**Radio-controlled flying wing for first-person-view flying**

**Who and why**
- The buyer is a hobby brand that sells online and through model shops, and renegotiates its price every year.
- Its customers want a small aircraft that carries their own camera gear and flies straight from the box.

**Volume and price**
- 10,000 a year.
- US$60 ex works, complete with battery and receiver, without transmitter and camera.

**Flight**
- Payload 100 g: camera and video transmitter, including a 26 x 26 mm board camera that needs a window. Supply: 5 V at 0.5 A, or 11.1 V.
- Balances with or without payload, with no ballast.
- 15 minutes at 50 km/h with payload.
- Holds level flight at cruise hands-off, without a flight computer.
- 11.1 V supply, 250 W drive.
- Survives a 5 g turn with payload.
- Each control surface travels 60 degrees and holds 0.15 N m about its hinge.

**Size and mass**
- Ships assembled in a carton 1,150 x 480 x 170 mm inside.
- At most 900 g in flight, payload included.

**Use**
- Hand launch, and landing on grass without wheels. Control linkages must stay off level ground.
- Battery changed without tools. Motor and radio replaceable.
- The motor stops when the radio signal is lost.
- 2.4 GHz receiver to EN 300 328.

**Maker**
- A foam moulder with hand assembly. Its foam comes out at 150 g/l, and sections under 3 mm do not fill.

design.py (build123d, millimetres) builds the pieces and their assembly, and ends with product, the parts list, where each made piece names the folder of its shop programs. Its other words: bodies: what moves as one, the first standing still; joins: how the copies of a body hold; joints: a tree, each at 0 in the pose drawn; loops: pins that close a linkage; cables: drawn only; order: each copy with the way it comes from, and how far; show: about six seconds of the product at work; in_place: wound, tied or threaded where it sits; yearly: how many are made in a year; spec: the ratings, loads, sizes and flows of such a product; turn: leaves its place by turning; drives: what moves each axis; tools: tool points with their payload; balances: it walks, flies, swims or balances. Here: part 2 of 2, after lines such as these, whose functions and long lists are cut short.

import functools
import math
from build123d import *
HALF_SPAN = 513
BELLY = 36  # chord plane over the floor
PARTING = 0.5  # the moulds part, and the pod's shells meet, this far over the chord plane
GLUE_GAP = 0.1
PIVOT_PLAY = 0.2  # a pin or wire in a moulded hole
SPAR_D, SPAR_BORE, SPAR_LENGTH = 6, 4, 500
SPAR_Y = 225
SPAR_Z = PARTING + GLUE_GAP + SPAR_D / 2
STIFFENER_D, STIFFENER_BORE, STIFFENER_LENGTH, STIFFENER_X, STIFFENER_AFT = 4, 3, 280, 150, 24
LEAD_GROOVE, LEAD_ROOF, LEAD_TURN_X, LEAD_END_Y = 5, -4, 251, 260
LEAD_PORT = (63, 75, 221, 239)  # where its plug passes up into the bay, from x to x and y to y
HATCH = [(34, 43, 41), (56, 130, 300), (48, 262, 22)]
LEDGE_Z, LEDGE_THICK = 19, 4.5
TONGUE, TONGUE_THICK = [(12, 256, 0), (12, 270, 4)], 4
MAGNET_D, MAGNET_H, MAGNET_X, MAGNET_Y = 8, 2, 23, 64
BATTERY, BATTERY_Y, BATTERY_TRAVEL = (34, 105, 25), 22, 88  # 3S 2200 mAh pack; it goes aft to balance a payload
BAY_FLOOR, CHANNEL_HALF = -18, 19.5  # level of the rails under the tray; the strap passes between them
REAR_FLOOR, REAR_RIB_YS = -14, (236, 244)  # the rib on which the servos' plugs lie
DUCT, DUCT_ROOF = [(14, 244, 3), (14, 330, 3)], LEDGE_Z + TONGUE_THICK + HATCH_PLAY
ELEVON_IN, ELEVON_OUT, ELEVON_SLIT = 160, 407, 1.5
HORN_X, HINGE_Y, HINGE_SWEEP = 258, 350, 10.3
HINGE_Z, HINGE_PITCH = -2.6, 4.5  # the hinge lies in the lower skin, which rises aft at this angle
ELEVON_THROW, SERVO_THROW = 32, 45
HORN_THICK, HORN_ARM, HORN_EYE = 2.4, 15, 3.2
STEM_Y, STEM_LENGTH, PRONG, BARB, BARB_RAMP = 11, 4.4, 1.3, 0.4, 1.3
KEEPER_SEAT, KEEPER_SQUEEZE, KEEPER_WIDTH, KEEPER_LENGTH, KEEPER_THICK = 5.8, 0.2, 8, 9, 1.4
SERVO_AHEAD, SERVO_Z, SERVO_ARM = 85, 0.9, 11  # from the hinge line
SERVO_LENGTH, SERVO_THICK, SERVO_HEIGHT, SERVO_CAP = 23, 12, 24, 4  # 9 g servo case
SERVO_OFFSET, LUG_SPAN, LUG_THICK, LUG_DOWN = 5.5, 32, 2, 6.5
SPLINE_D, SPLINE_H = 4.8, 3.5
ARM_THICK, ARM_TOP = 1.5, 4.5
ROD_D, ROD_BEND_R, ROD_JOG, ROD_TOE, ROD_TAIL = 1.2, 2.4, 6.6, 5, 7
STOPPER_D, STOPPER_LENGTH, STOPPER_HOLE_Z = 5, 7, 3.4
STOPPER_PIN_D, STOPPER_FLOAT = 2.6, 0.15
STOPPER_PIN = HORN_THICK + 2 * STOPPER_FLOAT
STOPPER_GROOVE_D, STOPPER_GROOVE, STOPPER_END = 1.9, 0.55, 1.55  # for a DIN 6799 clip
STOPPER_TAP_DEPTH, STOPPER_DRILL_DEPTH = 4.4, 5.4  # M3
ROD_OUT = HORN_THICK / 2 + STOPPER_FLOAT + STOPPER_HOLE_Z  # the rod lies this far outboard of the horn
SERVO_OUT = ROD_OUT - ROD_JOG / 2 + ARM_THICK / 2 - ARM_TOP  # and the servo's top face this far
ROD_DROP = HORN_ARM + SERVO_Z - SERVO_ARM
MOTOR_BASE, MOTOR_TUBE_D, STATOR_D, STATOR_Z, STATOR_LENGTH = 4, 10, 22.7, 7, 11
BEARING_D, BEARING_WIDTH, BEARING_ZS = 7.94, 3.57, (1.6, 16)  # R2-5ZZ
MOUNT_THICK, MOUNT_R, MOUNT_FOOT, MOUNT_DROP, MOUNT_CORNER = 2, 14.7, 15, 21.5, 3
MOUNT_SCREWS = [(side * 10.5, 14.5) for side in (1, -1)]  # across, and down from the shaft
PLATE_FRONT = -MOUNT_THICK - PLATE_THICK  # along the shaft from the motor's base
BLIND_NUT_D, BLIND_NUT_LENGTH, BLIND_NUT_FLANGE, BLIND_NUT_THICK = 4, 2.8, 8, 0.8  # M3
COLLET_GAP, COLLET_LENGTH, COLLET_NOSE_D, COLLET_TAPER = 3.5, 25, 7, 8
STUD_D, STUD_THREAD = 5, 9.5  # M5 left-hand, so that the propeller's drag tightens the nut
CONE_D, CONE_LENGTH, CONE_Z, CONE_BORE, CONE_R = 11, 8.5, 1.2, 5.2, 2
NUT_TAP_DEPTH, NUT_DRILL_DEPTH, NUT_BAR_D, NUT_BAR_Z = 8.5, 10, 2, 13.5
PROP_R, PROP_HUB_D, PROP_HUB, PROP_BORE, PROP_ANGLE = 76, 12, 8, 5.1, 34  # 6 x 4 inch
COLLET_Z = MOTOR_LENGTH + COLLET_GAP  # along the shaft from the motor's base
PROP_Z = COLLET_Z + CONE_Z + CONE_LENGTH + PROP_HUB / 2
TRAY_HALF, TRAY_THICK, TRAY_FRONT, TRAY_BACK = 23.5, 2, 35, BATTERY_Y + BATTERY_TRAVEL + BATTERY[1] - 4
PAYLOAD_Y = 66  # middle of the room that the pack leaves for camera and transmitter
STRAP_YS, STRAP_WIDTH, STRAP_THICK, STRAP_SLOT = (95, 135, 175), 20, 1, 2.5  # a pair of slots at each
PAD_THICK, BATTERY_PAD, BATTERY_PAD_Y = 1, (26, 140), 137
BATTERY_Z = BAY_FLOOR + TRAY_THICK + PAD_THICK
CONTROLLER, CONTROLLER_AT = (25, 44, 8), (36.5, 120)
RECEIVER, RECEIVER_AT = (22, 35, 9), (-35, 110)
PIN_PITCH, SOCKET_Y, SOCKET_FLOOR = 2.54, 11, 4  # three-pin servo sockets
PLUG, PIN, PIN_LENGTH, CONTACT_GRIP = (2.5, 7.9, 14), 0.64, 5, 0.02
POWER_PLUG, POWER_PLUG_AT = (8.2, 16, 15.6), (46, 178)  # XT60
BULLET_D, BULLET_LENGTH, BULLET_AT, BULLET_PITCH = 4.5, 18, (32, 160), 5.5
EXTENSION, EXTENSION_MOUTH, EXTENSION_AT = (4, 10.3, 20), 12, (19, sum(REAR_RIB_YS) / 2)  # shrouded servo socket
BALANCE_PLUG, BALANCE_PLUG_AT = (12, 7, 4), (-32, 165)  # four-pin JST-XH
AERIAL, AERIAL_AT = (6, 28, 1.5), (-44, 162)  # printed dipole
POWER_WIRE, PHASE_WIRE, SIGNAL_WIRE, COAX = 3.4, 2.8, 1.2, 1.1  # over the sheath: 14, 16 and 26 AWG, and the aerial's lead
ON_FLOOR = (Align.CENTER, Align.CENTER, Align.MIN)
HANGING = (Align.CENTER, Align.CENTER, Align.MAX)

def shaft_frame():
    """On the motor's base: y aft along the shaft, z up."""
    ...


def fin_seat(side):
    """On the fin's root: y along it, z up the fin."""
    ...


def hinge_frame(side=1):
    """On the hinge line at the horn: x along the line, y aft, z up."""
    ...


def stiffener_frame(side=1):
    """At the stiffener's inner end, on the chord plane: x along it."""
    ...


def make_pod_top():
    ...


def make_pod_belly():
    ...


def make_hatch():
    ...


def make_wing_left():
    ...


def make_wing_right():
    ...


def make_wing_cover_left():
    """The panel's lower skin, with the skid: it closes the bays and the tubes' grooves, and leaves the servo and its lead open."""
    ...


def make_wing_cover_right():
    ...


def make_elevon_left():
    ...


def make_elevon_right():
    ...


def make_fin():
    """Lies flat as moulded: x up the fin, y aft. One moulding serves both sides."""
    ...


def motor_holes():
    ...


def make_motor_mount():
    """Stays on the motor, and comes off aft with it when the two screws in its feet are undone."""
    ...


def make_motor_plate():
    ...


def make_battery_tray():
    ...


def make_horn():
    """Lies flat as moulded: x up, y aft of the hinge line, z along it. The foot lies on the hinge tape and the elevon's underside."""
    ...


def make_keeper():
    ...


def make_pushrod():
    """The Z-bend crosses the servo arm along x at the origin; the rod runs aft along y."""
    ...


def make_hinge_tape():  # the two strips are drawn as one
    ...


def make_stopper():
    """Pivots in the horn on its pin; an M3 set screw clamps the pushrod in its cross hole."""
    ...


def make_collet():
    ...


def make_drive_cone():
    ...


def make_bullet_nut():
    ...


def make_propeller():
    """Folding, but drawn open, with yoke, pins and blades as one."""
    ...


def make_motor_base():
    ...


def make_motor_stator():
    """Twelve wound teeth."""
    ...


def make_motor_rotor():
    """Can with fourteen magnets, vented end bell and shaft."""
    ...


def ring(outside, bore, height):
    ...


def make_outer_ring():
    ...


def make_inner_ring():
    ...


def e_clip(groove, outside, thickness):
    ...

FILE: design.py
# ================================================================ bought: servo
def make_servo_case():
    """The output leaves the top face along z at the origin."""
    with BuildPart() as case:
        with BuildSketch(Plane.XY.offset(-SERVO_HEIGHT)):
            with Locations((0, SERVO_OFFSET)):
                RectangleRounded(SERVO_THICK, SERVO_LENGTH, 1)
        extrude(amount=SERVO_HEIGHT - SERVO_CAP)
        with BuildSketch(Plane.XY.offset(-SERVO_CAP)):  # gear cap
            Circle(SERVO_THICK / 2 - 0.2)
            with Locations((0, 6)):
                Circle(2.8)
        extrude(amount=SERVO_CAP)
        with BuildSketch(Plane.XY.offset(-LUG_DOWN - LUG_THICK)):  # lugs
            with Locations((0, SERVO_OFFSET)):
                RectangleRounded(SERVO_THICK, LUG_SPAN, 1)
                with GridLocations(0, LUG_SPAN - 4.4, 1, 2):
                    Circle(1, mode=Mode.SUBTRACT)
        extrude(amount=LUG_THICK)
        Cylinder(SPLINE_D / 2 + 0.05, SERVO_CAP, align=HANGING, mode=Mode.SUBTRACT)
    return case.part


def make_servo_output():
    with BuildPart() as output:
        with Locations((0, 0, SPLINE_H)):
            Cylinder(SPLINE_D / 2, SPLINE_H + SERVO_CAP, align=HANGING)
            Cylinder(1, 4.5, align=HANGING, mode=Mode.SUBTRACT)
    return output.part


def make_servo_arm():
    with BuildPart() as arm:
        with BuildSketch(Plane.XY.offset(ARM_TOP - ARM_THICK)):
            Polygon((0, -3), (SERVO_ARM, -2), (SERVO_ARM, 2), (0, 3), align=None)
            with Locations((SERVO_ARM, 0)):
                Circle(2)
            with Locations((SERVO_ARM, 0), (SERVO_ARM - 2.5, 0), (SERVO_ARM - 5, 0)):
                Circle((ROD_D + PIVOT_PLAY) / 2, mode=Mode.SUBTRACT)
        extrude(amount=ARM_THICK)
        with Locations((0, 0, ARM_TOP)):
            Cylinder(3.5, ARM_TOP - 0.6, align=HANGING)
        Cylinder(SPLINE_D / 2, SPLINE_H, align=ON_FLOOR, mode=Mode.SUBTRACT)  # splined socket
        Cylinder(1.1, ARM_TOP, align=ON_FLOOR, mode=Mode.SUBTRACT)
    return arm.part


# ================================================================ bought: electrics
def block(size, r=0):
    with BuildPart() as part:
        Box(*size, align=ON_FLOOR)
        if r:
            fillet(part.edges().filter_by(Axis.Y), r)
    return part.part


def make_battery():
    return block(BATTERY, 3)


def make_strap():
    width, height = BATTERY[0], BATTERY[2] + PAD_THICK + TRAY_THICK
    with BuildPart() as strap:
        with BuildSketch(Plane.XZ) as section:
            Rectangle(width, height, align=(Align.CENTER, Align.MIN))
            fillet(section.vertices().group_by(Axis.Y)[-1], 3)
            inside = section.face()
            offset(amount=STRAP_THICK)
            add(inside, mode=Mode.SUBTRACT)
        extrude(amount=STRAP_WIDTH / 2, both=True)
    return strap.part


def make_controller_sleeve():
    width, length, height = CONTROLLER
    with BuildPart() as sleeve:
        with BuildSketch(Plane.XZ):
            with Locations((0, height / 2)):
                RectangleRounded(width, height, 1.5)
                RectangleRounded(width - 1, height - 1, 1, mode=Mode.SUBTRACT)
        extrude(amount=length / 2, both=True)
    return sleeve.part


def make_controller_board():
    """Six power transistors under a heat plate; processor and regulator below; capacitor in front."""
    width, length, height = CONTROLLER
    with BuildPart() as board:
        with Locations((0, 0, 3)):
            Box(width - 1, length, 1.6, align=ON_FLOOR)
            with Locations((-5, 8), (5, -8)):
                Box(7, 7, 2.5, align=HANGING)
        with Locations((0, 4, 4.6)):
            with GridLocations(7, 12, 3, 2):
                Box(5, 6, 1.4, align=ON_FLOOR)
        with Locations((0, 4, 6)):
            Box(width - 4, 26, 1.5, align=ON_FLOOR)
        with Locations((-3, -length / 2 - 4.5, height / 2)):
            Cylinder(3.15, 11, rotation=(90, 0, 0))
    return board.part


def make_receiver_case():
    width, length, height = RECEIVER
    with BuildPart() as case:
        Box(width, length, height, align=ON_FLOOR)
        fillet(case.edges().filter_by(Axis.Z), 1.5)
        with Locations((0, 0, 1)):
            Box(width - 2, length - 2, height - 2, align=ON_FLOOR, mode=Mode.SUBTRACT)
        with Locations((0, SOCKET_Y, 1)):
            Box(6 * PIN_PITCH + 0.2, PLUG[1] + 0.2, height, align=ON_FLOOR, mode=Mode.SUBTRACT)
    return case.part


def make_receiver_board():
    """Radio module, processor, and six sockets of three pins."""
    width, length, _ = RECEIVER
    with BuildPart() as board:
        with Locations((0, 0, 1)):
            Box(width - 2, length - 2, 1, align=ON_FLOOR)
        with Locations((0, -9, 2)):
            Box(13, 11, 2, align=ON_FLOOR)
        with Locations((0, 1.5, 2)):
            Box(5, 5, 1, align=ON_FLOOR)
        with Locations((0, SOCKET_Y, 2)):
            Box(6 * PIN_PITCH, 3 * PIN_PITCH, SOCKET_FLOOR - 2, align=ON_FLOOR)
            with GridLocations(PIN_PITCH, PIN_PITCH, 6, 3):
                Box(PIN, PIN, SOCKET_FLOOR - 2 + PIN_LENGTH, align=ON_FLOOR)
    return board.part


def make_servo_plug():
    with BuildPart() as plug:
        Box(*PLUG, align=ON_FLOOR)
        chamfer(plug.edges().filter_by(Axis.Z).group_by(Axis.X)[-1], 0.5)  # key
        with GridLocations(0, PIN_PITCH, 1, 3):
            Box(PIN - CONTACT_GRIP, PIN - CONTACT_GRIP, PIN_LENGTH, align=ON_FLOOR, mode=Mode.SUBTRACT)
            with Locations((0, 0, PIN_LENGTH)):  # ways of the three cores to their contacts
                Box(SIGNAL_WIRE + 0.3, SIGNAL_WIRE + 0.3, PLUG[2], align=ON_FLOOR, mode=Mode.SUBTRACT)
    return plug.part


def make_extension_plug():
    """The extension's shrouded socket, with three pins; its mouth is at +z."""
    floor = EXTENSION[2] - EXTENSION_MOUTH
    with BuildPart() as socket:
        Box(*EXTENSION, align=ON_FLOOR)
        with Locations((0, 0, floor)):
            Box(PLUG[0] + 0.2, PLUG[1] + 0.2, EXTENSION_MOUTH, align=ON_FLOOR, mode=Mode.SUBTRACT)
            with GridLocations(0, PIN_PITCH, 1, 3):
                Box(PIN, PIN, PIN_LENGTH, align=ON_FLOOR)
    return socket.part


def power_plug_body(y0, y1, inset):
    width, _, height = POWER_PLUG
    x, low, high, key = width / 2 - inset, inset, height - inset, 2.5 - inset / 2
    points = [(-x, low), (x, low), (x, high - key), (x - key, high), (key - x, high), (-x, high - key)]
    return Solid.extrude(Face(Wire.make_polygon([(px, y0, pz) for px, pz in points])), (0, y1 - y0, 0))


def make_battery_plug():
    with BuildPart() as plug:
        add(power_plug_body(-POWER_PLUG[1] / 2, 0, 0))
        add(power_plug_body(0, POWER_PLUG[1] / 2, 0.8 - CONTACT_GRIP))
    return plug.part


def make_controller_plug():
    with BuildPart() as plug:
        add(power_plug_body(0, POWER_PLUG[1], 0))
        add(power_plug_body(0, POWER_PLUG[1] / 2, 0.8), mode=Mode.SUBTRACT)
    return plug.part


def make_bullet_plug():  # plug and socket are drawn as one
    with BuildPart() as plug:
        Cylinder(BULLET_D / 2, BULLET_LENGTH, align=ON_FLOOR)
        chamfer(plug.edges().filter_by(GeomType.CIRCLE), 0.8)
    return plug.part


# ================================================================ bought: standard parts
def make_spar():
    return ring(SPAR_D, SPAR_BORE, SPAR_LENGTH)


def make_magnet():
    with BuildPart() as magnet:
        Cylinder(MAGNET_D / 2, MAGNET_H, align=ON_FLOOR)
        chamfer(magnet.edges().filter_by(GeomType.CIRCLE), 0.15)
    return magnet.part


def pan_screw(d, length, head_d, head_h):
    with BuildPart() as screw:
        Cylinder(head_d / 2, head_h, align=ON_FLOOR)
        fillet(screw.edges().filter_by(GeomType.CIRCLE).sort_by(Axis.Z)[-1], head_h / 2)
        Cylinder(d / 2, length, align=HANGING)
        with Locations((0, 0, head_h)):
            for angle in (0, 90):
                Box(d, d / 5, head_h / 2, rotation=(0, 0, angle), align=HANGING, mode=Mode.SUBTRACT)
    return screw.part


def make_blind_nut():  # its prongs are left off
    with BuildPart() as nut:
        Cylinder(BLIND_NUT_D / 2, BLIND_NUT_LENGTH, align=ON_FLOOR)
        Cylinder(BLIND_NUT_FLANGE / 2, BLIND_NUT_THICK, align=HANGING)
        Cylinder(1.5, 3 * BLIND_NUT_LENGTH, mode=Mode.SUBTRACT)
    return nut.part


def make_set_screw():
    with BuildPart() as screw:
        Cylinder(1.5, 3, align=HANGING)
        chamfer(screw.edges().filter_by(GeomType.CIRCLE).sort_by(Axis.Z)[0], 0.35)
        with BuildSketch():
            RegularPolygon(0.75, 6, major_radius=False)
        extrude(amount=-1.2, mode=Mode.SUBTRACT)
    return screw.part


# ================================================================ places
AIRFRAME = Pos(0, 0, BELLY)
MOTOR = AIRFRAME * shaft_frame() * Rot(-90, 0, 0)  # z runs aft along the shaft
ROTOR = MOTOR * Rot(0, 0, PROP_ANGLE)
SIDES = (1, -1)
RECEIVER_PLACE = AIRFRAME * Pos(*RECEIVER_AT, BAY_FLOOR + PAD_THICK)
CONTROLLER_PLACE = AIRFRAME * Pos(*CONTROLLER_AT, BAY_FLOOR + PAD_THICK)
POWER_PLUG_PLACE = AIRFRAME * Pos(*POWER_PLUG_AT, BAY_FLOOR) * Rot(0, 0, 180)
BULLET_XS = [BULLET_AT[0] + k * BULLET_PITCH for k in (-1, 0, 1)]
SOCKET_XS = [k * PIN_PITCH for k in (-2.5, -0.5, 1.5)]  # right elevon, throttle, left elevon


def at_hinge(side, out=0, aft=0, up=0):
    """A place measured from the hinge line at the horn."""
    return AIRFRAME * hinge_frame(side) * Pos(side * out, aft, up)


def outboard(side):
    """Turns z outboard along the hinge line, and x down."""
    return Rot(0, 90 * side, 0) * Rot(0, 0, 90 - 90 * side)


def servo_place(side):
    return at_hinge(side, SERVO_OUT, -SERVO_AHEAD, SERVO_Z) * Rot(0, 90 * side, 0)


def arm_place(side):
    return at_hinge(side, SERVO_OUT, -SERVO_AHEAD, SERVO_Z) * outboard(side)


ROD_SLOPE = Rot(-math.degrees(math.atan2(ROD_DROP, SERVO_AHEAD)), 0, 0)


def rod_place(side):
    return at_hinge(side, ROD_OUT - ROD_JOG / 2, -SERVO_AHEAD, SERVO_Z - SERVO_ARM) * ROD_SLOPE * Rot(0, 90 - 90 * side, 0)


def stopper_place(side):
    return at_hinge(side, HORN_THICK / 2 + STOPPER_FLOAT, 0, -HORN_ARM) * ROD_SLOPE * outboard(side)


def extension_place(side):
    return AIRFRAME * Pos(side * EXTENSION_AT[0], EXTENSION_AT[1], REAR_FLOOR + EXTENSION[0] / 2) * outboard(side)


TAPE_OUT = ((ELEVON_IN + ELEVON_OUT) / 2 - HORN_X) / math.cos(math.radians(HINGE_SWEEP))

if __name__ == "__main__":
    fin, horn, keeper, pushrod, stopper = make_fin(), make_horn(), make_keeper(), make_pushrod(), make_stopper()
    servo_case, servo_output, servo_arm = make_servo_case(), make_servo_output(), make_servo_arm()
    set_screw, stopper_clip, magnet = make_set_screw(), e_clip(STOPPER_GROOVE_D, 4.5, 0.5), make_magnet()
    arm_screw, motor_screw, blind_nut = pan_screw(2, 4, 4, 1.6), pan_screw(3, 6, 5.6, 2.4), make_blind_nut()
    outer_ring, inner_ring, servo_plug, bullet_plug = make_outer_ring(), make_inner_ring(), make_servo_plug(), make_bullet_plug()
    tape, extension, stiffener = make_hinge_tape(), make_extension_plug(), ring(STIFFENER_D, STIFFENER_BORE, STIFFENER_LENGTH)
    assembly = Compound(children=[
        AIRFRAME * make_pod_belly(),  # Pod belly-1
        AIRFRAME * make_pod_top(),  # Pod top-1
        AIRFRAME * make_hatch(),  # Hatch-1
        AIRFRAME * make_wing_left(),  # Wing left-1
        AIRFRAME * make_wing_right(),  # Wing right-1
        AIRFRAME * make_wing_cover_left(),  # Wing cover left-1
        AIRFRAME * make_wing_cover_right(),  # Wing cover right-1
        AIRFRAME * make_elevon_left(),  # Elevon left-1
        AIRFRAME * make_elevon_right(),  # Elevon right-1
        *[AIRFRAME * fin_seat(side) * Rot(0, -90, 0) * fin for side in SIDES],  # Fin
        AIRFRAME * Pos(-SPAR_LENGTH / 2, SPAR_Y, SPAR_Z) * Rot(0, 90, 0) * make_spar(),  # Spar-1
        *[AIRFRAME * stiffener_frame(side) * Pos(0, 0, PARTING + GLUE_GAP + STIFFENER_D / 2) * Rot(0, 90, 0) * stiffener for side in SIDES],  # Stiffener
        *[AIRFRAME * Pos(side * MAGNET_X, MAGNET_Y, z) * magnet for z in (LEDGE_Z - MAGNET_H, LEDGE_Z) for side in SIDES],  # Magnet
        *[at_hinge(side, TAPE_OUT) * Rot(HINGE_PITCH, 0, 0) * tape for side in SIDES],  # Hinge tape
        *[at_hinge(side) * Rot(0, -90, 0) * horn for side in SIDES],  # Horn
        *[at_hinge(side, 0, STEM_Y, KEEPER_SEAT - KEEPER_SQUEEZE) * keeper for side in SIDES],  # Keeper
        *[servo_place(side) * servo_case for side in SIDES],  # Servo case
        *[arm_place(side) * servo_output for side in SIDES],  # Servo output
        *[arm_place(side) * servo_arm for side in SIDES],  # Servo arm
        *[arm_place(side) * Pos(0, 0, ARM_TOP) * arm_screw for side in SIDES],  # Arm screw
        *[rod_place(side) * pushrod for side in SIDES],  # Pushrod
        *[stopper_place(side) * stopper for side in SIDES],  # Stopper
        *[stopper_place(side) * Pos(0, 0, STOPPER_HOLE_Z + ROD_D / 2 + 3) * set_screw for side in SIDES],  # Set screw
        *[stopper_place(side) * Pos(0, 0, -STOPPER_PIN - STOPPER_GROOVE) * Rot(0, 0, 180) * stopper_clip for side in SIDES],  # Stopper clip
        MOTOR * Pos(0, 0, -MOUNT_THICK) * Rot(180, 0, 0) * make_motor_plate(),  # Motor plate-1
        *[MOTOR * Pos(x, y, PLATE_FRONT) * blind_nut for x, y in MOUNT_SCREWS],  # Blind nut
        MOTOR * Pos(0, 0, -MOUNT_THICK) * make_motor_mount(),  # Motor mount-1
        *[MOTOR * Pos(x, y, -MOUNT_THICK) * Rot(180, 0, 0) * motor_screw for x, y in motor_holes()],  # Motor screw
        *[MOTOR * Pos(x, y, 0) * motor_screw for x, y in MOUNT_SCREWS],  # Motor screw
        MOTOR * make_motor_base(),  # Motor base-1
        MOTOR * Pos(0, 0, STATOR_Z) * make_motor_stator(),  # Motor stator-1
        *[MOTOR * Pos(0, 0, z) * outer_ring for z in BEARING_ZS],  # Bearing outer ring
        *[ROTOR * Pos(0, 0, z) * inner_ring for z in BEARING_ZS],  # Bearing inner ring
        ROTOR * make_motor_rotor(),  # Motor rotor-1
        ROTOR * Pos(0, 0, BEARING_ZS[0] - 0.6) * e_clip(2.3, 6, 0.6),  # Shaft clip-1
        ROTOR * Pos(0, 0, COLLET_Z) * make_collet(),  # Collet-1
        ROTOR * Pos(0, 0, COLLET_Z + CONE_Z) * make_drive_cone(),  # Drive cone-1
        ROTOR * Pos(0, 0, PROP_Z) * make_propeller(),  # Propeller-1
        ROTOR * Pos(0, 0, PROP_Z + PROP_HUB / 2) * make_bullet_nut(),  # Bullet nut-1
        AIRFRAME * Pos(0, 0, BAY_FLOOR) * make_battery_tray(),  # Battery tray-1
        AIRFRAME * Pos(0, BATTERY_PAD_Y, BATTERY_Z - PAD_THICK) * block((*BATTERY_PAD, PAD_THICK)),  # Battery pad-1
        AIRFRAME * Pos(0, BATTERY_Y + BATTERY[1] / 2, BATTERY_Z) * make_battery(),  # Battery-1
        AIRFRAME * Pos(0, STRAP_YS[0], BAY_FLOOR) * make_strap(),  # Strap-1
        POWER_PLUG_PLACE * make_battery_plug(),  # Battery plug-1
        POWER_PLUG_PLACE * make_controller_plug(),  # Controller plug-1
        AIRFRAME * Pos(*BALANCE_PLUG_AT, BAY_FLOOR) * block(BALANCE_PLUG),  # Balance plug-1
        *[place * Pos(0, 0, -PAD_THICK) * block((20, 30, PAD_THICK)) for place in (CONTROLLER_PLACE, RECEIVER_PLACE)],  # Mounting pad
        CONTROLLER_PLACE * make_controller_sleeve(),  # Controller sleeve-1
        CONTROLLER_PLACE * make_controller_board(),  # Controller board-1
        *[AIRFRAME * Pos(x, BULLET_AT[1], BAY_FLOOR + BULLET_D / 2) * Rot(-90, 0, 0) * bullet_plug for x in BULLET_XS],  # Bullet plug
        RECEIVER_PLACE * make_receiver_case(),  # Receiver case-1
        RECEIVER_PLACE * make_receiver_board(),  # Receiver board-1
        AIRFRAME * Pos(*AERIAL_AT, BAY_FLOOR) * block(AERIAL),  # Aerial-1
        *[RECEIVER_PLACE * Pos(x, SOCKET_Y, SOCKET_FLOOR) * servo_plug for x in SOCKET_XS],  # Servo plug
        *[extension_place(side) * Pos(0, 0, EXTENSION[2] - EXTENSION_MOUTH) * servo_plug for side in SIDES],  # Servo plug
        *[extension_place(side) * extension for side in SIDES],  # Extension plug
    ])

MOTOR_UNIT = "brushless outrunner motor 2212, 2200 rpm/V, 11.1 V 250 W"
ADAPTER = "collet propeller adapter with bullet nut, 3.17 mm to M5 left-hand"
SERVO = "metal-gear micro servo, 9 g class, 5 V 0.2 N m"
SPEED_CONTROLLER = "brushless speed controller 30 A 11.1 V with 5 V 3 A regulator and low-voltage, stall and overheat cut-offs"
RADIO = "six-channel 2.4 GHz receiver 5 V"
SERVO_CORES = ("brown", "red", "orange")  # ground, 5 V and pulse
NAMES = {1: "left", -1: "right"}
NUMBER = {1: 1, -1: 2}


def made(name, material, finish):
    return {name: {"folder": name.lower().replace(" ", "_"), "material": material, "finish": finish}}


def bought(name, what, material, finish, grams, **more):
    return {name: {"bought": what, "material": material, "finish": finish, "grams": grams, **more}}


def thread(male, d, pitch, start, end):
    return {"male": male, "d": d, "pitch": pitch, "from": list(start), "to": list(end)}


def point(place):
    return [round(v, 3) for v in place.position]


def way(place, x, y, z):
    return [round(v, 5) for v in (place * Pos(x, y, z)).position - place.position]


def copies(side, *names):
    return [f"{name}-{NUMBER[side]}" for name in names]


def cable(d, colour, *stops):
    """A lead through (point, direction) pairs, given in the airframe's coordinates."""
    return {"d": d, "finish": f"{colour} rubber", "through": [["airframe", point(AIRFRAME * Pos(*at)), list(to)] for at, to in stops]}


def ribbon(colours, *stops):
    """Signal cores side by side. They lie level, unless a stop gives the step from core to core."""
    cores = []
    for k, colour in enumerate(colours):
        steps = [Vector(*step) if step else Vector(-to[1], to[0]).normalized() * (SIGNAL_WIRE + 0.1) for _, to, *step in stops]
        shift = k - (len(colours) - 1) / 2
        cores.append(cable(SIGNAL_WIRE, colour, *((Vector(at) + step * shift, to) for (at, to, *_), step in zip(stops, steps))))
    return cores


def into_socket(k):
    top = BAY_FLOOR + PAD_THICK + SOCKET_FLOOR + PLUG[2]
    return (RECEIVER_AT[0] + SOCKET_XS[k], RECEIVER_AT[1] + SOCKET_Y, top), (0, 0, -1), (0, -PIN_PITCH, 0)


def servo_leads(side):
    """From the servo along its groove and up through the port to the extension, and on under the spar to the receiver."""
    z, socket = LEAD_ROOF - SIGNAL_WIRE / 2 - 0.3, into_socket(1 + side)
    start = (hinge_frame(side) * Pos(side * (SERVO_OUT - SERVO_HEIGHT + 2.5), SERVO_OFFSET - SERVO_AHEAD - SERVO_LENGTH / 2, 0)).position
    inward, ahead, (x, y, _) = (-side, 0, 0), (0, -1, 0), socket[0]
    (inner, aft), low = EXTENSION_AT, REAR_FLOOR + EXTENSION[0] / 2
    seat, spread = inner + EXTENSION[2] - EXTENSION_MOUTH, (0, -side * PIN_PITCH, 0)
    return [
        *ribbon(SERVO_CORES, ((start.X, start.Y, z), ahead), ((side * LEAD_TURN_X, SPAR_Y + 6, z), ahead),
                ((side * (LEAD_TURN_X - 6), SPAR_Y, z), inward), ((side * LEAD_PORT[1], SPAR_Y, z), inward),
                ((side * (seat + PLUG[2]), aft, low), inward, spread), ((side * (seat + PIN_LENGTH), aft, low), inward, spread)),
        *ribbon(SERVO_CORES, ((side * inner, aft, low), inward, spread), ((side * 8, aft - 8, low + 2 + side), (-0.6 * (side > 0), -1, 0.2)),
                ((-22 + 2 * side, SPAR_Y - 5, -5 + side), (-1, -0.5, 0.1)), ((x, SPAR_Y - 30, 2), ahead), ((x, y + 10, 10), ahead), socket),
    ]


def throttle_lead():
    """Round the back of the tray, clear of the pack's travel."""
    (x, y, _), *_ = socket = into_socket(1)
    start = (CONTROLLER_AT[0] - 10, CONTROLLER_AT[1] + CONTROLLER[1] / 2, BAY_FLOOR + 7)
    return ribbon(SERVO_CORES, (start, (0, 1, 0)), ((TRAY_HALF, TRAY_BACK - 25, 5), (0, 1, 0)), ((0, TRAY_BACK + 8, 5), (-1, 0, 0)),
                  ((-30, TRAY_BACK - 15, 7), (-0.2, -1, 0)), ((x, y + 10, 12), (0, -1, 0)), socket)


def power_leads(colour, k):
    """Pack to plug, and plug to the controller's front by a loop over it."""
    (x, y), aft, ahead = POWER_PLUG_AT, (0, 1, 0), (0, -1, 0)
    z, bend = BAY_FLOOR + POWER_PLUG[2] / 2 + 3.6 * k, 3.4 * POWER_WIRE
    out, front, low = CONTROLLER_AT[0] + 5.5 + 2 * k, CONTROLLER_AT[1] - CONTROLLER[1] / 2, BAY_FLOOR + 6
    return [
        cable(POWER_WIRE, colour, ((11, BATTERY_Y + BATTERY[1], -3 + 3 * k), aft), ((12, y + 10, -4 + 3 * k), aft),
              ((29, y + 28, -5 + 3 * k), (1, 0, -0.1)), ((x, y + POWER_PLUG[1] / 2, z), ahead)),
        cable(POWER_WIRE, colour, ((x, y - POWER_PLUG[1], z), ahead), ((out + 1, front + CONTROLLER[1] - 5, z + 10), (0, -1, 0.5)),
              ((out, front, low + 2 * bend), ahead), ((out, front - bend, low + bend), (0, 0, -1)), ((out, front, low), aft)),
    ]


def phase_leads(colour, k):
    """Controller to bullet plug, both under the hatch; and the motor's own lead, under the spar and through the duct."""
    x, y, z, aft = BULLET_XS[k + 1], BULLET_AT[1], BAY_FLOOR + BULLET_D / 2, (0, 1, 0)
    base = (shaft_frame() * Pos(3 * k, 0.5, -11.5)).position
    return [
        cable(PHASE_WIRE, colour, ((x + 3, CONTROLLER_AT[1] + CONTROLLER[1] / 2, BAY_FLOOR + 4), aft), ((x, y, z), aft)),
        cable(PHASE_WIRE, colour, ((x, y + BULLET_LENGTH, z), aft), ((28 + 3.5 * k, TRAY_BACK, -12), (-0.3, 1, 0.3)),
              ((3.5 * k, DUCT[0][1] + 30, 1), (0, 1, 0.1)), (base, way(shaft_frame(), 0, 1, 0))),
    ]


def wing_steps(side):
    name, hinge = NAMES[side], at_hinge(side)
    out, up, down = way(hinge, side, 0, 0), [0, 0, 1], [0, 0, -1]
    return [
        {"group": f"{name} elevon", "steps": [
            {"put": [f"Elevon {name}-1"]},
            {"put": copies(side, "Hinge tape"), "from": way(hinge, 0, -1, -0.5), "travel": 15},
            {"put": copies(side, "Horn"), "from": down, "travel": 15},
            {"put": copies(side, "Keeper"), "from": up, "travel": 10},
            {"put": copies(side, "Stopper"), "from": out, "travel": 15},
            {"put": copies(side, "Stopper clip"), "from": way(stopper_place(side), 1, 0, 0), "travel": 6}]},
        {"group": f"{name} servo", "steps": [
            {"put": copies(side, "Servo case", "Servo output")},
            {"put": copies(side, "Servo arm"), "from": out, "travel": 10},
            {"put": copies(side, "Arm screw"), "from": out, "travel": 10}]},
        {"group": f"{name} wing", "steps": [
            {"put": [f"Wing {name}-1"]},
            {"put": copies(side, "Stiffener"), "from": down, "travel": 15},
            {"put": [f"@{name} elevon"], "from": way(hinge, 0, 1, -0.5), "travel": 40}]},
        {"put": [f"@{name} wing"], "from": [side, 0, 0], "travel": 150},
        {"put": [f"Wing cover {name}-1"], "from": down, "travel": 25},
        {"put": [f"@{name} servo"], "from": down, "travel": 25},  # its plug goes up through the port, and its lead into the groove
        {"put": copies(side, "Pushrod"), "in_place": "threaded"},  # hooked through the arm, then swung into the stopper
        {"put": copies(side, "Set screw"), "from": out, "travel": 10},
    ]


def linkage(side):
    name, axis = NAMES[side], way(at_hinge(side), 1, 0, 0)
    return [
        {"name": f"{name} servo", "type": "hinge", "on": "airframe", "moves": f"{name} arm",
         "at": point(arm_place(side)), "axis": axis, "range": [-SERVO_THROW, SERVO_THROW]},
        {"name": f"{name} pushrod", "type": "hinge", "on": f"{name} arm", "moves": f"{name} pushrod",
         "at": point(rod_place(side)), "axis": axis},
        {"name": f"{name} elevon", "type": "hinge", "on": "airframe", "moves": f"{name} elevon", "at": point(at_hinge(side)),
         "axis": axis, "range": [-ELEVON_THROW, ELEVON_THROW], "flexes": f"Hinge tape-{NUMBER[side]}"},
    ]


def side_joins(side):
    name, n = NAMES[side], NUMBER[side]
    wing, elevon = f"Wing {name}-1", f"Elevon {name}-1"
    glued = [
        (wing, "Pod top-1"), (wing, "Pod belly-1"), (wing, "Spar-1"), (f"Wing cover {name}-1", wing), (f"Fin-{n}", "Pod top-1"),
        (f"Servo case-{n}", wing), (f"Stiffener-{n}", wing), (f"Hinge tape-{n}", wing), (f"Hinge tape-{n}", elevon),
        (f"Horn-{n}", elevon), (f"Keeper-{n}", elevon), (f"Magnet-{n}", "Pod top-1"), (f"Magnet-{n + 2}", "Hatch-1")]
    return [*([a, b, "glue"] for a, b in glued), [f"Keeper-{n}", f"Horn-{n}", "snap"], [f"Magnet-{n}", f"Magnet-{n + 2}", "magnet"]]


FOAM_PIECES = ("Pod top", "Pod belly", "Hatch", "Wing left", "Wing right", "Wing cover left", "Wing cover right",
               "Elevon left", "Elevon right", "Fin")
SHAFT_AFT, SHAFT_AHEAD = way(MOTOR, 0, 0, 1), way(MOTOR, 0, 0, -1)
MOTOR_PARTS = ["Motor base-1", "Motor stator-1", "Motor rotor-1", "Shaft clip-1",
               "Bearing outer ring-1", "Bearing outer ring-2", "Bearing inner ring-1", "Bearing inner ring-2"]

product = {
    "name": "FPV flying wing, mm span",
    "yearly": 10000,
    "pieces": {
        **{name: entry for piece in FOAM_PIECES for name, entry in made(piece, "foam", "white plastic").items()},
        **made("Motor plate", "plywood", "plywood"),
        **made("Motor mount", "aluminium 5052-H32", "aluminium"),
        **made("Battery tray", "plywood", "plywood"),
        **made("Horn", "PA6", "white plastic"),
        **made("Keeper", "PA6", "white plastic"),
        "Pushrod": {"folder": "pushrod", "material": "stainless spring steel 301", "finish": "stainless steel"},
        **bought("Propeller", "folding two-blade propeller 6 x 4 inch with yoke, balanced, for 25,000 rpm", "PA6-GF30", "#26282b plastic", 6),
        **bought("Collet", ADAPTER, "aluminium", "aluminium", 1.2,
                 threads=[thread(True, STUD_D, 0.8, (0, 0, COLLET_LENGTH), (0, 0, COLLET_LENGTH - STUD_THREAD))]),
        **bought("Drive cone", ADAPTER, "aluminium", "aluminium", 1.5),
        **bought("Bullet nut", ADAPTER, "aluminium", "aluminium", 2.2, threads=[thread(False, STUD_D, 0.8, (0, 0, 0), (0, 0, NUT_TAP_DEPTH))]),
        **bought("Stopper", "pushrod linkage stopper for 1.2 mm wire, M3", "brass", "brass", 1,
                 threads=[thread(False, 3, 0.5, (0, 0, STOPPER_LENGTH), (0, 0, STOPPER_LENGTH - STOPPER_TAP_DEPTH))]),
        **bought("Spar", "pultruded carbon tube 6 x 4 x 500", "carbon fibre", "black plastic", 12),
        **bought("Stiffener", "pultruded carbon tube 4 x 3 x 280", "carbon fibre", "black plastic", 2.4),
        **bought("Hinge tape", "glass-fibre hinge tape, two strips of 16 and 13 mm", "PET", "white plastic", 1, flexible=True),
        **bought("Motor base", MOTOR_UNIT, "aluminium", "dark grey paint", 6.5,
                 threads=[thread(False, 3, 0.5, (x, y, 0), (x, y, MOTOR_BASE)) for x, y in motor_holes()]),
        **bought("Motor stator", MOTOR_UNIT, "copper", "copper", 22),
        **bought("Motor rotor", MOTOR_UNIT, "steel", "dark grey paint", 20),
        **bought("Shaft clip", MOTOR_UNIT, "steel", "blackened steel", 0.1),
        **bought("Bearing outer ring", MOTOR_UNIT, "steel", "steel", 0.5),
        **bought("Bearing inner ring", MOTOR_UNIT, "steel", "steel", 0.2),
        **bought("Servo case", SERVO, "ABS", "black plastic", 11.5),
        **bought("Servo output", SERVO, "brass", "brass", 1, threads=[thread(False, 2, 0.4, (0, 0, SPLINE_H), (0, 0, -1))]),
        **bought("Servo arm", "splined micro servo arm, 11 mm", "PA6", "white plastic", 0.2),
        **bought("Battery", "lithium-polymer pack 3S 11.1 V 2200 mAh 25C", "lithium polymer", "#2a4fa0 plastic", 178),
        **bought("Battery pad", "self-adhesive non-slip sponge rubber pad 26 x 140 x 1", "rubber", "black rubber", 1.7),
        **bought("Strap", "hook-and-loop battery strap 20 x 200", "fabric", "black plastic", 3, flexible=True),
        **bought("Battery plug", "XT60 socket 60 A", "PA6", "yellow plastic", 3.5),
        **bought("Controller plug", "XT60 plug 60 A", "PA6", "yellow plastic", 3.5),
        **bought("Balance plug", "JST-XH plug, four pins", "PA6", "white plastic", 0.5),
        **bought("Mounting pad", "double-sided foam tape 20 x 30 x 1", "foam", "dark grey plastic", 0.2),
        **bought("Controller sleeve", SPEED_CONTROLLER, "PVC", "red plastic", 2),
        **bought("Controller board", SPEED_CONTROLLER, "FR4", "green plastic", 22),
        **bought("Bullet plug", "3.5 mm bullet connector pair in shrink sleeve, 40 A", "brass", "black plastic", 1.5),
        **bought("Receiver case", RADIO, "ABS", "black plastic", 3),
        **bought("Receiver board", RADIO, "FR4", "green plastic", 5),
        **bought("Aerial", "printed 2.4 GHz dipole aerial, self-adhesive, with coaxial lead", "FR4", "black plastic", 0.6),
        **bought("Servo plug", "keyed three-pin servo plug, 2.54 mm, 3 A", "PA6", "black plastic", 0.5),
        **bought("Extension plug", "shrouded socket of a servo extension, three pins, 3 A", "PA6", "black plastic", 0.6),
        **bought("Blind nut", "M3 blind nut for 3 mm plywood", "steel", "zinc steel", 0.4,
                 threads=[thread(False, 3, 0.5, (0, 0, BLIND_NUT_LENGTH), (0, 0, -BLIND_NUT_THICK))]),
        "Magnet": {"bought": "MAGNET 8x2"},
        # motor screws and set screws go in with thread-locker
        "Motor screw": {"bought": "ISO7045 M3x6"},
        "Arm screw": {"bought": "ISO7045 M2x4"},
        "Set screw": {"bought": "ISO4026 M3x3"},
        "Stopper clip": {"bought": "DIN6799 1.9"},
    },
    "bodies": {
        "airframe": ["Pod belly-1", "Pod top-1"],
        "propeller": ["Motor rotor-1", "Shaft clip-1", "Bearing inner ring-1", "Bearing inner ring-2",
                      "Collet-1", "Drive cone-1", "Propeller-1", "Bullet nut-1"],
        **{f"{NAMES[side]} arm": copies(side, "Servo output", "Servo arm", "Arm screw") for side in SIDES},
        **{f"{NAMES[side]} pushrod": copies(side, "Pushrod", "Stopper", "Set screw", "Stopper clip") for side in SIDES},
        **{f"{NAMES[side]} elevon": [f"Elevon {NAMES[side]}-1", *copies(side, "Horn", "Keeper")] for side in SIDES},
    },
    "joins": [
        *([a, b, "glue"] for a, b in [
            ("Pod top-1", "Pod belly-1"), ("Spar-1", "Pod top-1"), ("Motor plate-1", "Pod top-1"),
            ("Blind nut-1", "Motor plate-1"), ("Blind nut-2", "Motor plate-1"),
            ("Battery tray-1", "Pod belly-1"), ("Battery pad-1", "Battery tray-1"),
            ("Mounting pad-1", "Pod belly-1"), ("Controller sleeve-1", "Mounting pad-1"),
            ("Mounting pad-2", "Pod belly-1"), ("Receiver case-1", "Mounting pad-2"), ("Aerial-1", "Pod belly-1")]),
        *side_joins(1), *side_joins(-1),
        # the strap runs round pack and tray, draws the pack down on the non-slip pad, and closes by hook and loop
        ["Strap-1", "Battery-1", "tie"], ["Battery-1", "Battery pad-1", "rests"],
        ["Collet-1", "Motor rotor-1", "clamp"],  # the nut draws the slit collet into the cone; there is no cross screw
        # plugs hold by their sprung contacts and pull off by hand
        ["Battery plug-1", "Controller plug-1", "press"],
        *([f"Servo plug-{n}", "Receiver board-1", "press"] for n in (1, 2, 3)),
        *([f"Servo plug-{n + 3}", f"Extension plug-{n}", "press"] for n in (1, 2)),
    ],
    "joints": [
        {"name": "propeller", "type": "hinge", "on": "airframe", "moves": "propeller", "at": point(MOTOR), "axis": SHAFT_AHEAD},
        *linkage(1), *linkage(-1),
    ],

    "loops": [{"between": [f"{NAMES[side]} pushrod", f"{NAMES[side]} elevon"], "at": point(stopper_place(side)),
               "axis": way(at_hinge(side), 1, 0, 0)} for side in SIDES],
    "drives": [
        # 4.3 mN m/A: 0.08 N m at 19 A turns the 6 x 4 propeller at 18,000 rpm for about 6.5 N of thrust
        {"joint": "propeller", "by": ["Motor stator-1", "Motor rotor-1"], "rated": 0.08, "peak": 0.1, "speed": 108000},
        *({"joint": f"{NAMES[side]} servo", "by": copies(side, "Servo case", "Servo output"), "rated": 0.12, "peak": 0.2, "speed": 540}
          for side in SIDES),
    ],
    # the owner's camera and transmitter take the front of the tray, and the pack goes right aft to balance them
    "tools": [{"on": "Battery tray-1", "at": point(AIRFRAME * Pos(0, PAYLOAD_Y, BATTERY_Z + BATTERY[2] / 2)), "payload_kg": 0.1}],
    "balances": True,
    # Rails: 11.1 V, 24 A peak, from the pack through the XT60 plug (the only isolation) to the speed controller, 14 AWG.
    #        5 V, 3 A, from the controller's regulator through the throttle lead to the receiver's socket strip.
    # Motor: three phases from the controller, 16 AWG, through bullet plugs; no sensor, braked electrically.
    # Servos: 5 V, 1 A stalled, and their pulses from receiver sockets 1 and 5, each through an extension in the bay.
    # Payload: 5 V, 0.5 A from the receiver's spare socket 6, or 11.1 V from the pack's balance plug; its leads come with it.
    # Stop: the controller cuts the motor on loss of signal, on a stall, when too hot, and at 3.2 V a cell.
    # Such aircraft carry no fuse, which would take the radio with it; the balance lead guards the cells on the charger.
    # The spare length of the servo leads and of the pack's leads is not drawn
    "cables": [
        # XT60: plus at the plug's square end, which lies below, and minus at its chamfered end
        *power_leads("red", -1), *power_leads("black", 1),
        *phase_leads("red", -1), *phase_leads("yellow", 0), *phase_leads("black", 1),
        *servo_leads(1), *servo_leads(-1),
        *throttle_lead(),
        # balance lead and aerial
        *ribbon(("black", "blue", "yellow", "red"), ((-9, BATTERY_Y + BATTERY[1], -4), (0, 1, 0)),
                ((BALANCE_PLUG_AT[0], BALANCE_PLUG_AT[1] - BALANCE_PLUG[1] / 2, BAY_FLOOR + 3), (0, 1, -0.2), (-2.5, 0, 0))),
        cable(COAX, "grey", ((AERIAL_AT[0] + 2, RECEIVER_AT[1] + RECEIVER[1] / 2, BAY_FLOOR + 3), (0, 1, 0)),
              ((AERIAL_AT[0], AERIAL_AT[1] - AERIAL[1] / 2, BAY_FLOOR + 1), (0, 1, 0))),
    ],
    "order": [
        {"put": ["Pod belly-1"]},
        {"put": ["Battery tray-1", "Mounting pad-1", "Mounting pad-2", "Aerial-1"], "from": [0, 0, 1], "travel": 40},
        {"put": ["Battery pad-1"], "from": [0, 0, 1], "travel": 40},
        {"group": "motor plate", "steps": [
            {"put": ["Motor plate-1"]},
            {"put": ["Blind nut-1", "Blind nut-2"], "from": SHAFT_AHEAD, "travel": 10}]},
        {"group": "top", "steps": [
            {"put": ["Pod top-1"]},
            {"put": ["Magnet-1", "Magnet-2"], "from": [0, 0, 1], "travel": 30},
            {"put": ["@motor plate"], "from": [0, 0, -1], "travel": 60},
            {"put": ["Spar-1"], "from": [0, 0, -1], "travel": 20}]},
        {"put": ["@top"], "from": [0, 0, 1], "travel": 40},
        *wing_steps(1), *wing_steps(-1),
        *({"put": copies(side, "Fin"), "from": way(fin_seat(side), 0, 0, 1), "travel": 30} for side in SIDES),
        # the airframe is now glued; the drive and the radio go in, and come out, by the hatch and the tail
        {"group": "motor", "steps": [
            {"put": MOTOR_PARTS},
            {"put": ["Motor mount-1"], "from": SHAFT_AHEAD, "travel": 15},
            {"put": [f"Motor screw-{n}" for n in (1, 2, 3, 4)], "from": SHAFT_AHEAD, "travel": 15}]},
        {"put": ["@motor"], "from": SHAFT_AFT, "travel": 30},  # its leads go ahead of it through the duct, into the open bay
        {"put": ["Motor screw-5", "Motor screw-6"], "from": SHAFT_AFT, "travel": 40},
        {"put": ["Controller sleeve-1", "Controller board-1"], "path": [[0, 0, 8], [-20, 0, 0], [0, 0, 60]]},
        {"put": ["Bullet plug-1", "Bullet plug-2", "Bullet plug-3"], "from": [0, 0, 1], "travel": 70},
        {"put": ["Receiver case-1", "Receiver board-1"], "path": [[0, 0, 8], [15, 0, 0], [0, 0, 60]]},
        {"put": ["Servo plug-1", "Servo plug-2", "Servo plug-3"], "from": [0, 0, 1], "travel": 60},
        *(step for side in SIDES for step in (  # each servo is plugged in above the open hatch, and the pair laid down
            {"group": f"{NAMES[side]} extension", "steps": [
                {"put": copies(side, "Extension plug")}, {"put": [f"Servo plug-{NUMBER[side] + 3}"], "from": [side, 0, 0], "travel": 15}]},
            {"put": [f"@{NAMES[side]} extension"], "from": [0, 0, 1], "travel": 60})),
        {"group": "propeller", "steps": [
            {"put": ["Collet-1"]},
            {"put": ["Drive cone-1"], "from": SHAFT_AFT, "travel": 30},
            {"put": ["Propeller-1"], "from": SHAFT_AFT, "travel": 25},
            {"put": ["Bullet nut-1"], "from": SHAFT_AFT, "travel": 15}]},
        {"put": ["@propeller"], "from": SHAFT_AFT, "travel": 20},
        {"put": ["Battery-1"], "path": [[0, 0, 1], [0, 50, 0], [0, 0, 70]]},
        {"put": ["Strap-1"], "in_place": "threaded"},
        {"group": "power plug", "steps": [{"put": ["Controller plug-1"]}, {"put": ["Battery plug-1"], "from": [0, 1, 0], "travel": 15}]},
        {"put": ["@power plug"], "path": [[0, 0, 8], [-15, 0, 0], [0, 0, 60]]},
        {"put": ["Balance plug-1"], "from": [0, 0, 1], "travel": 70},
        {"group": "hatch", "steps": [{"put": ["Hatch-1"]}, {"put": ["Magnet-3", "Magnet-4"], "from": [0, 0, -1], "travel": 10}]},
        {"put": ["@hatch"], "turn": {"at": point(AIRFRAME * Pos(0, HATCH[-1][1], LEDGE_Z + TONGUE_THICK)), "axis": [-1, 0, 0], "angle": 8},
         "path": [[0, -14, 2], [0, 0, 50]]},
    ],
    "show": [
        {"move": {"propeller": 720}, "seconds": 1},
        {"move": {"propeller": 1800, "left servo": -SERVO_THROW, "right servo": -SERVO_THROW}, "seconds": 1, "steady": True},
        {"move": {"propeller": 2880, "left servo": SERVO_THROW, "right servo": SERVO_THROW}, "seconds": 1, "steady": True},
        {"move": {"propeller": 3960, "left servo": -SERVO_THROW, "right servo": SERVO_THROW}, "seconds": 1, "steady": True},
        {"move": {"propeller": 5040, "left servo": SERVO_THROW, "right servo": -SERVO_THROW}, "seconds": 1, "steady": True},
        {"move": {"propeller": 5760, "left servo": 0, "right servo": 0}, "seconds": 1},
    ],
    "spec": {
        "size": [2 * HALF_SPAN, None, None],
        "grams": 620,
        "volts": 11.1,
        "watts": 250,
        # each panel's share of the lift in a 5 g turn, as made and with the payload
        "loads": [{"on": f"Wing {NAMES[side]}-1", "newtons": 20, "way": [0, 0, 1], "at": point(AIRFRAME * Pos(side * 290, 245, 9))}
                  for side in SIDES],
        "work": [{"drive": f"{NAMES[side]} servo", "by": "motor", "out": f"{NAMES[side]} elevon", "travel": 60, "newtons": 150, "rated": 120}
                 for side in SIDES],
    },
}
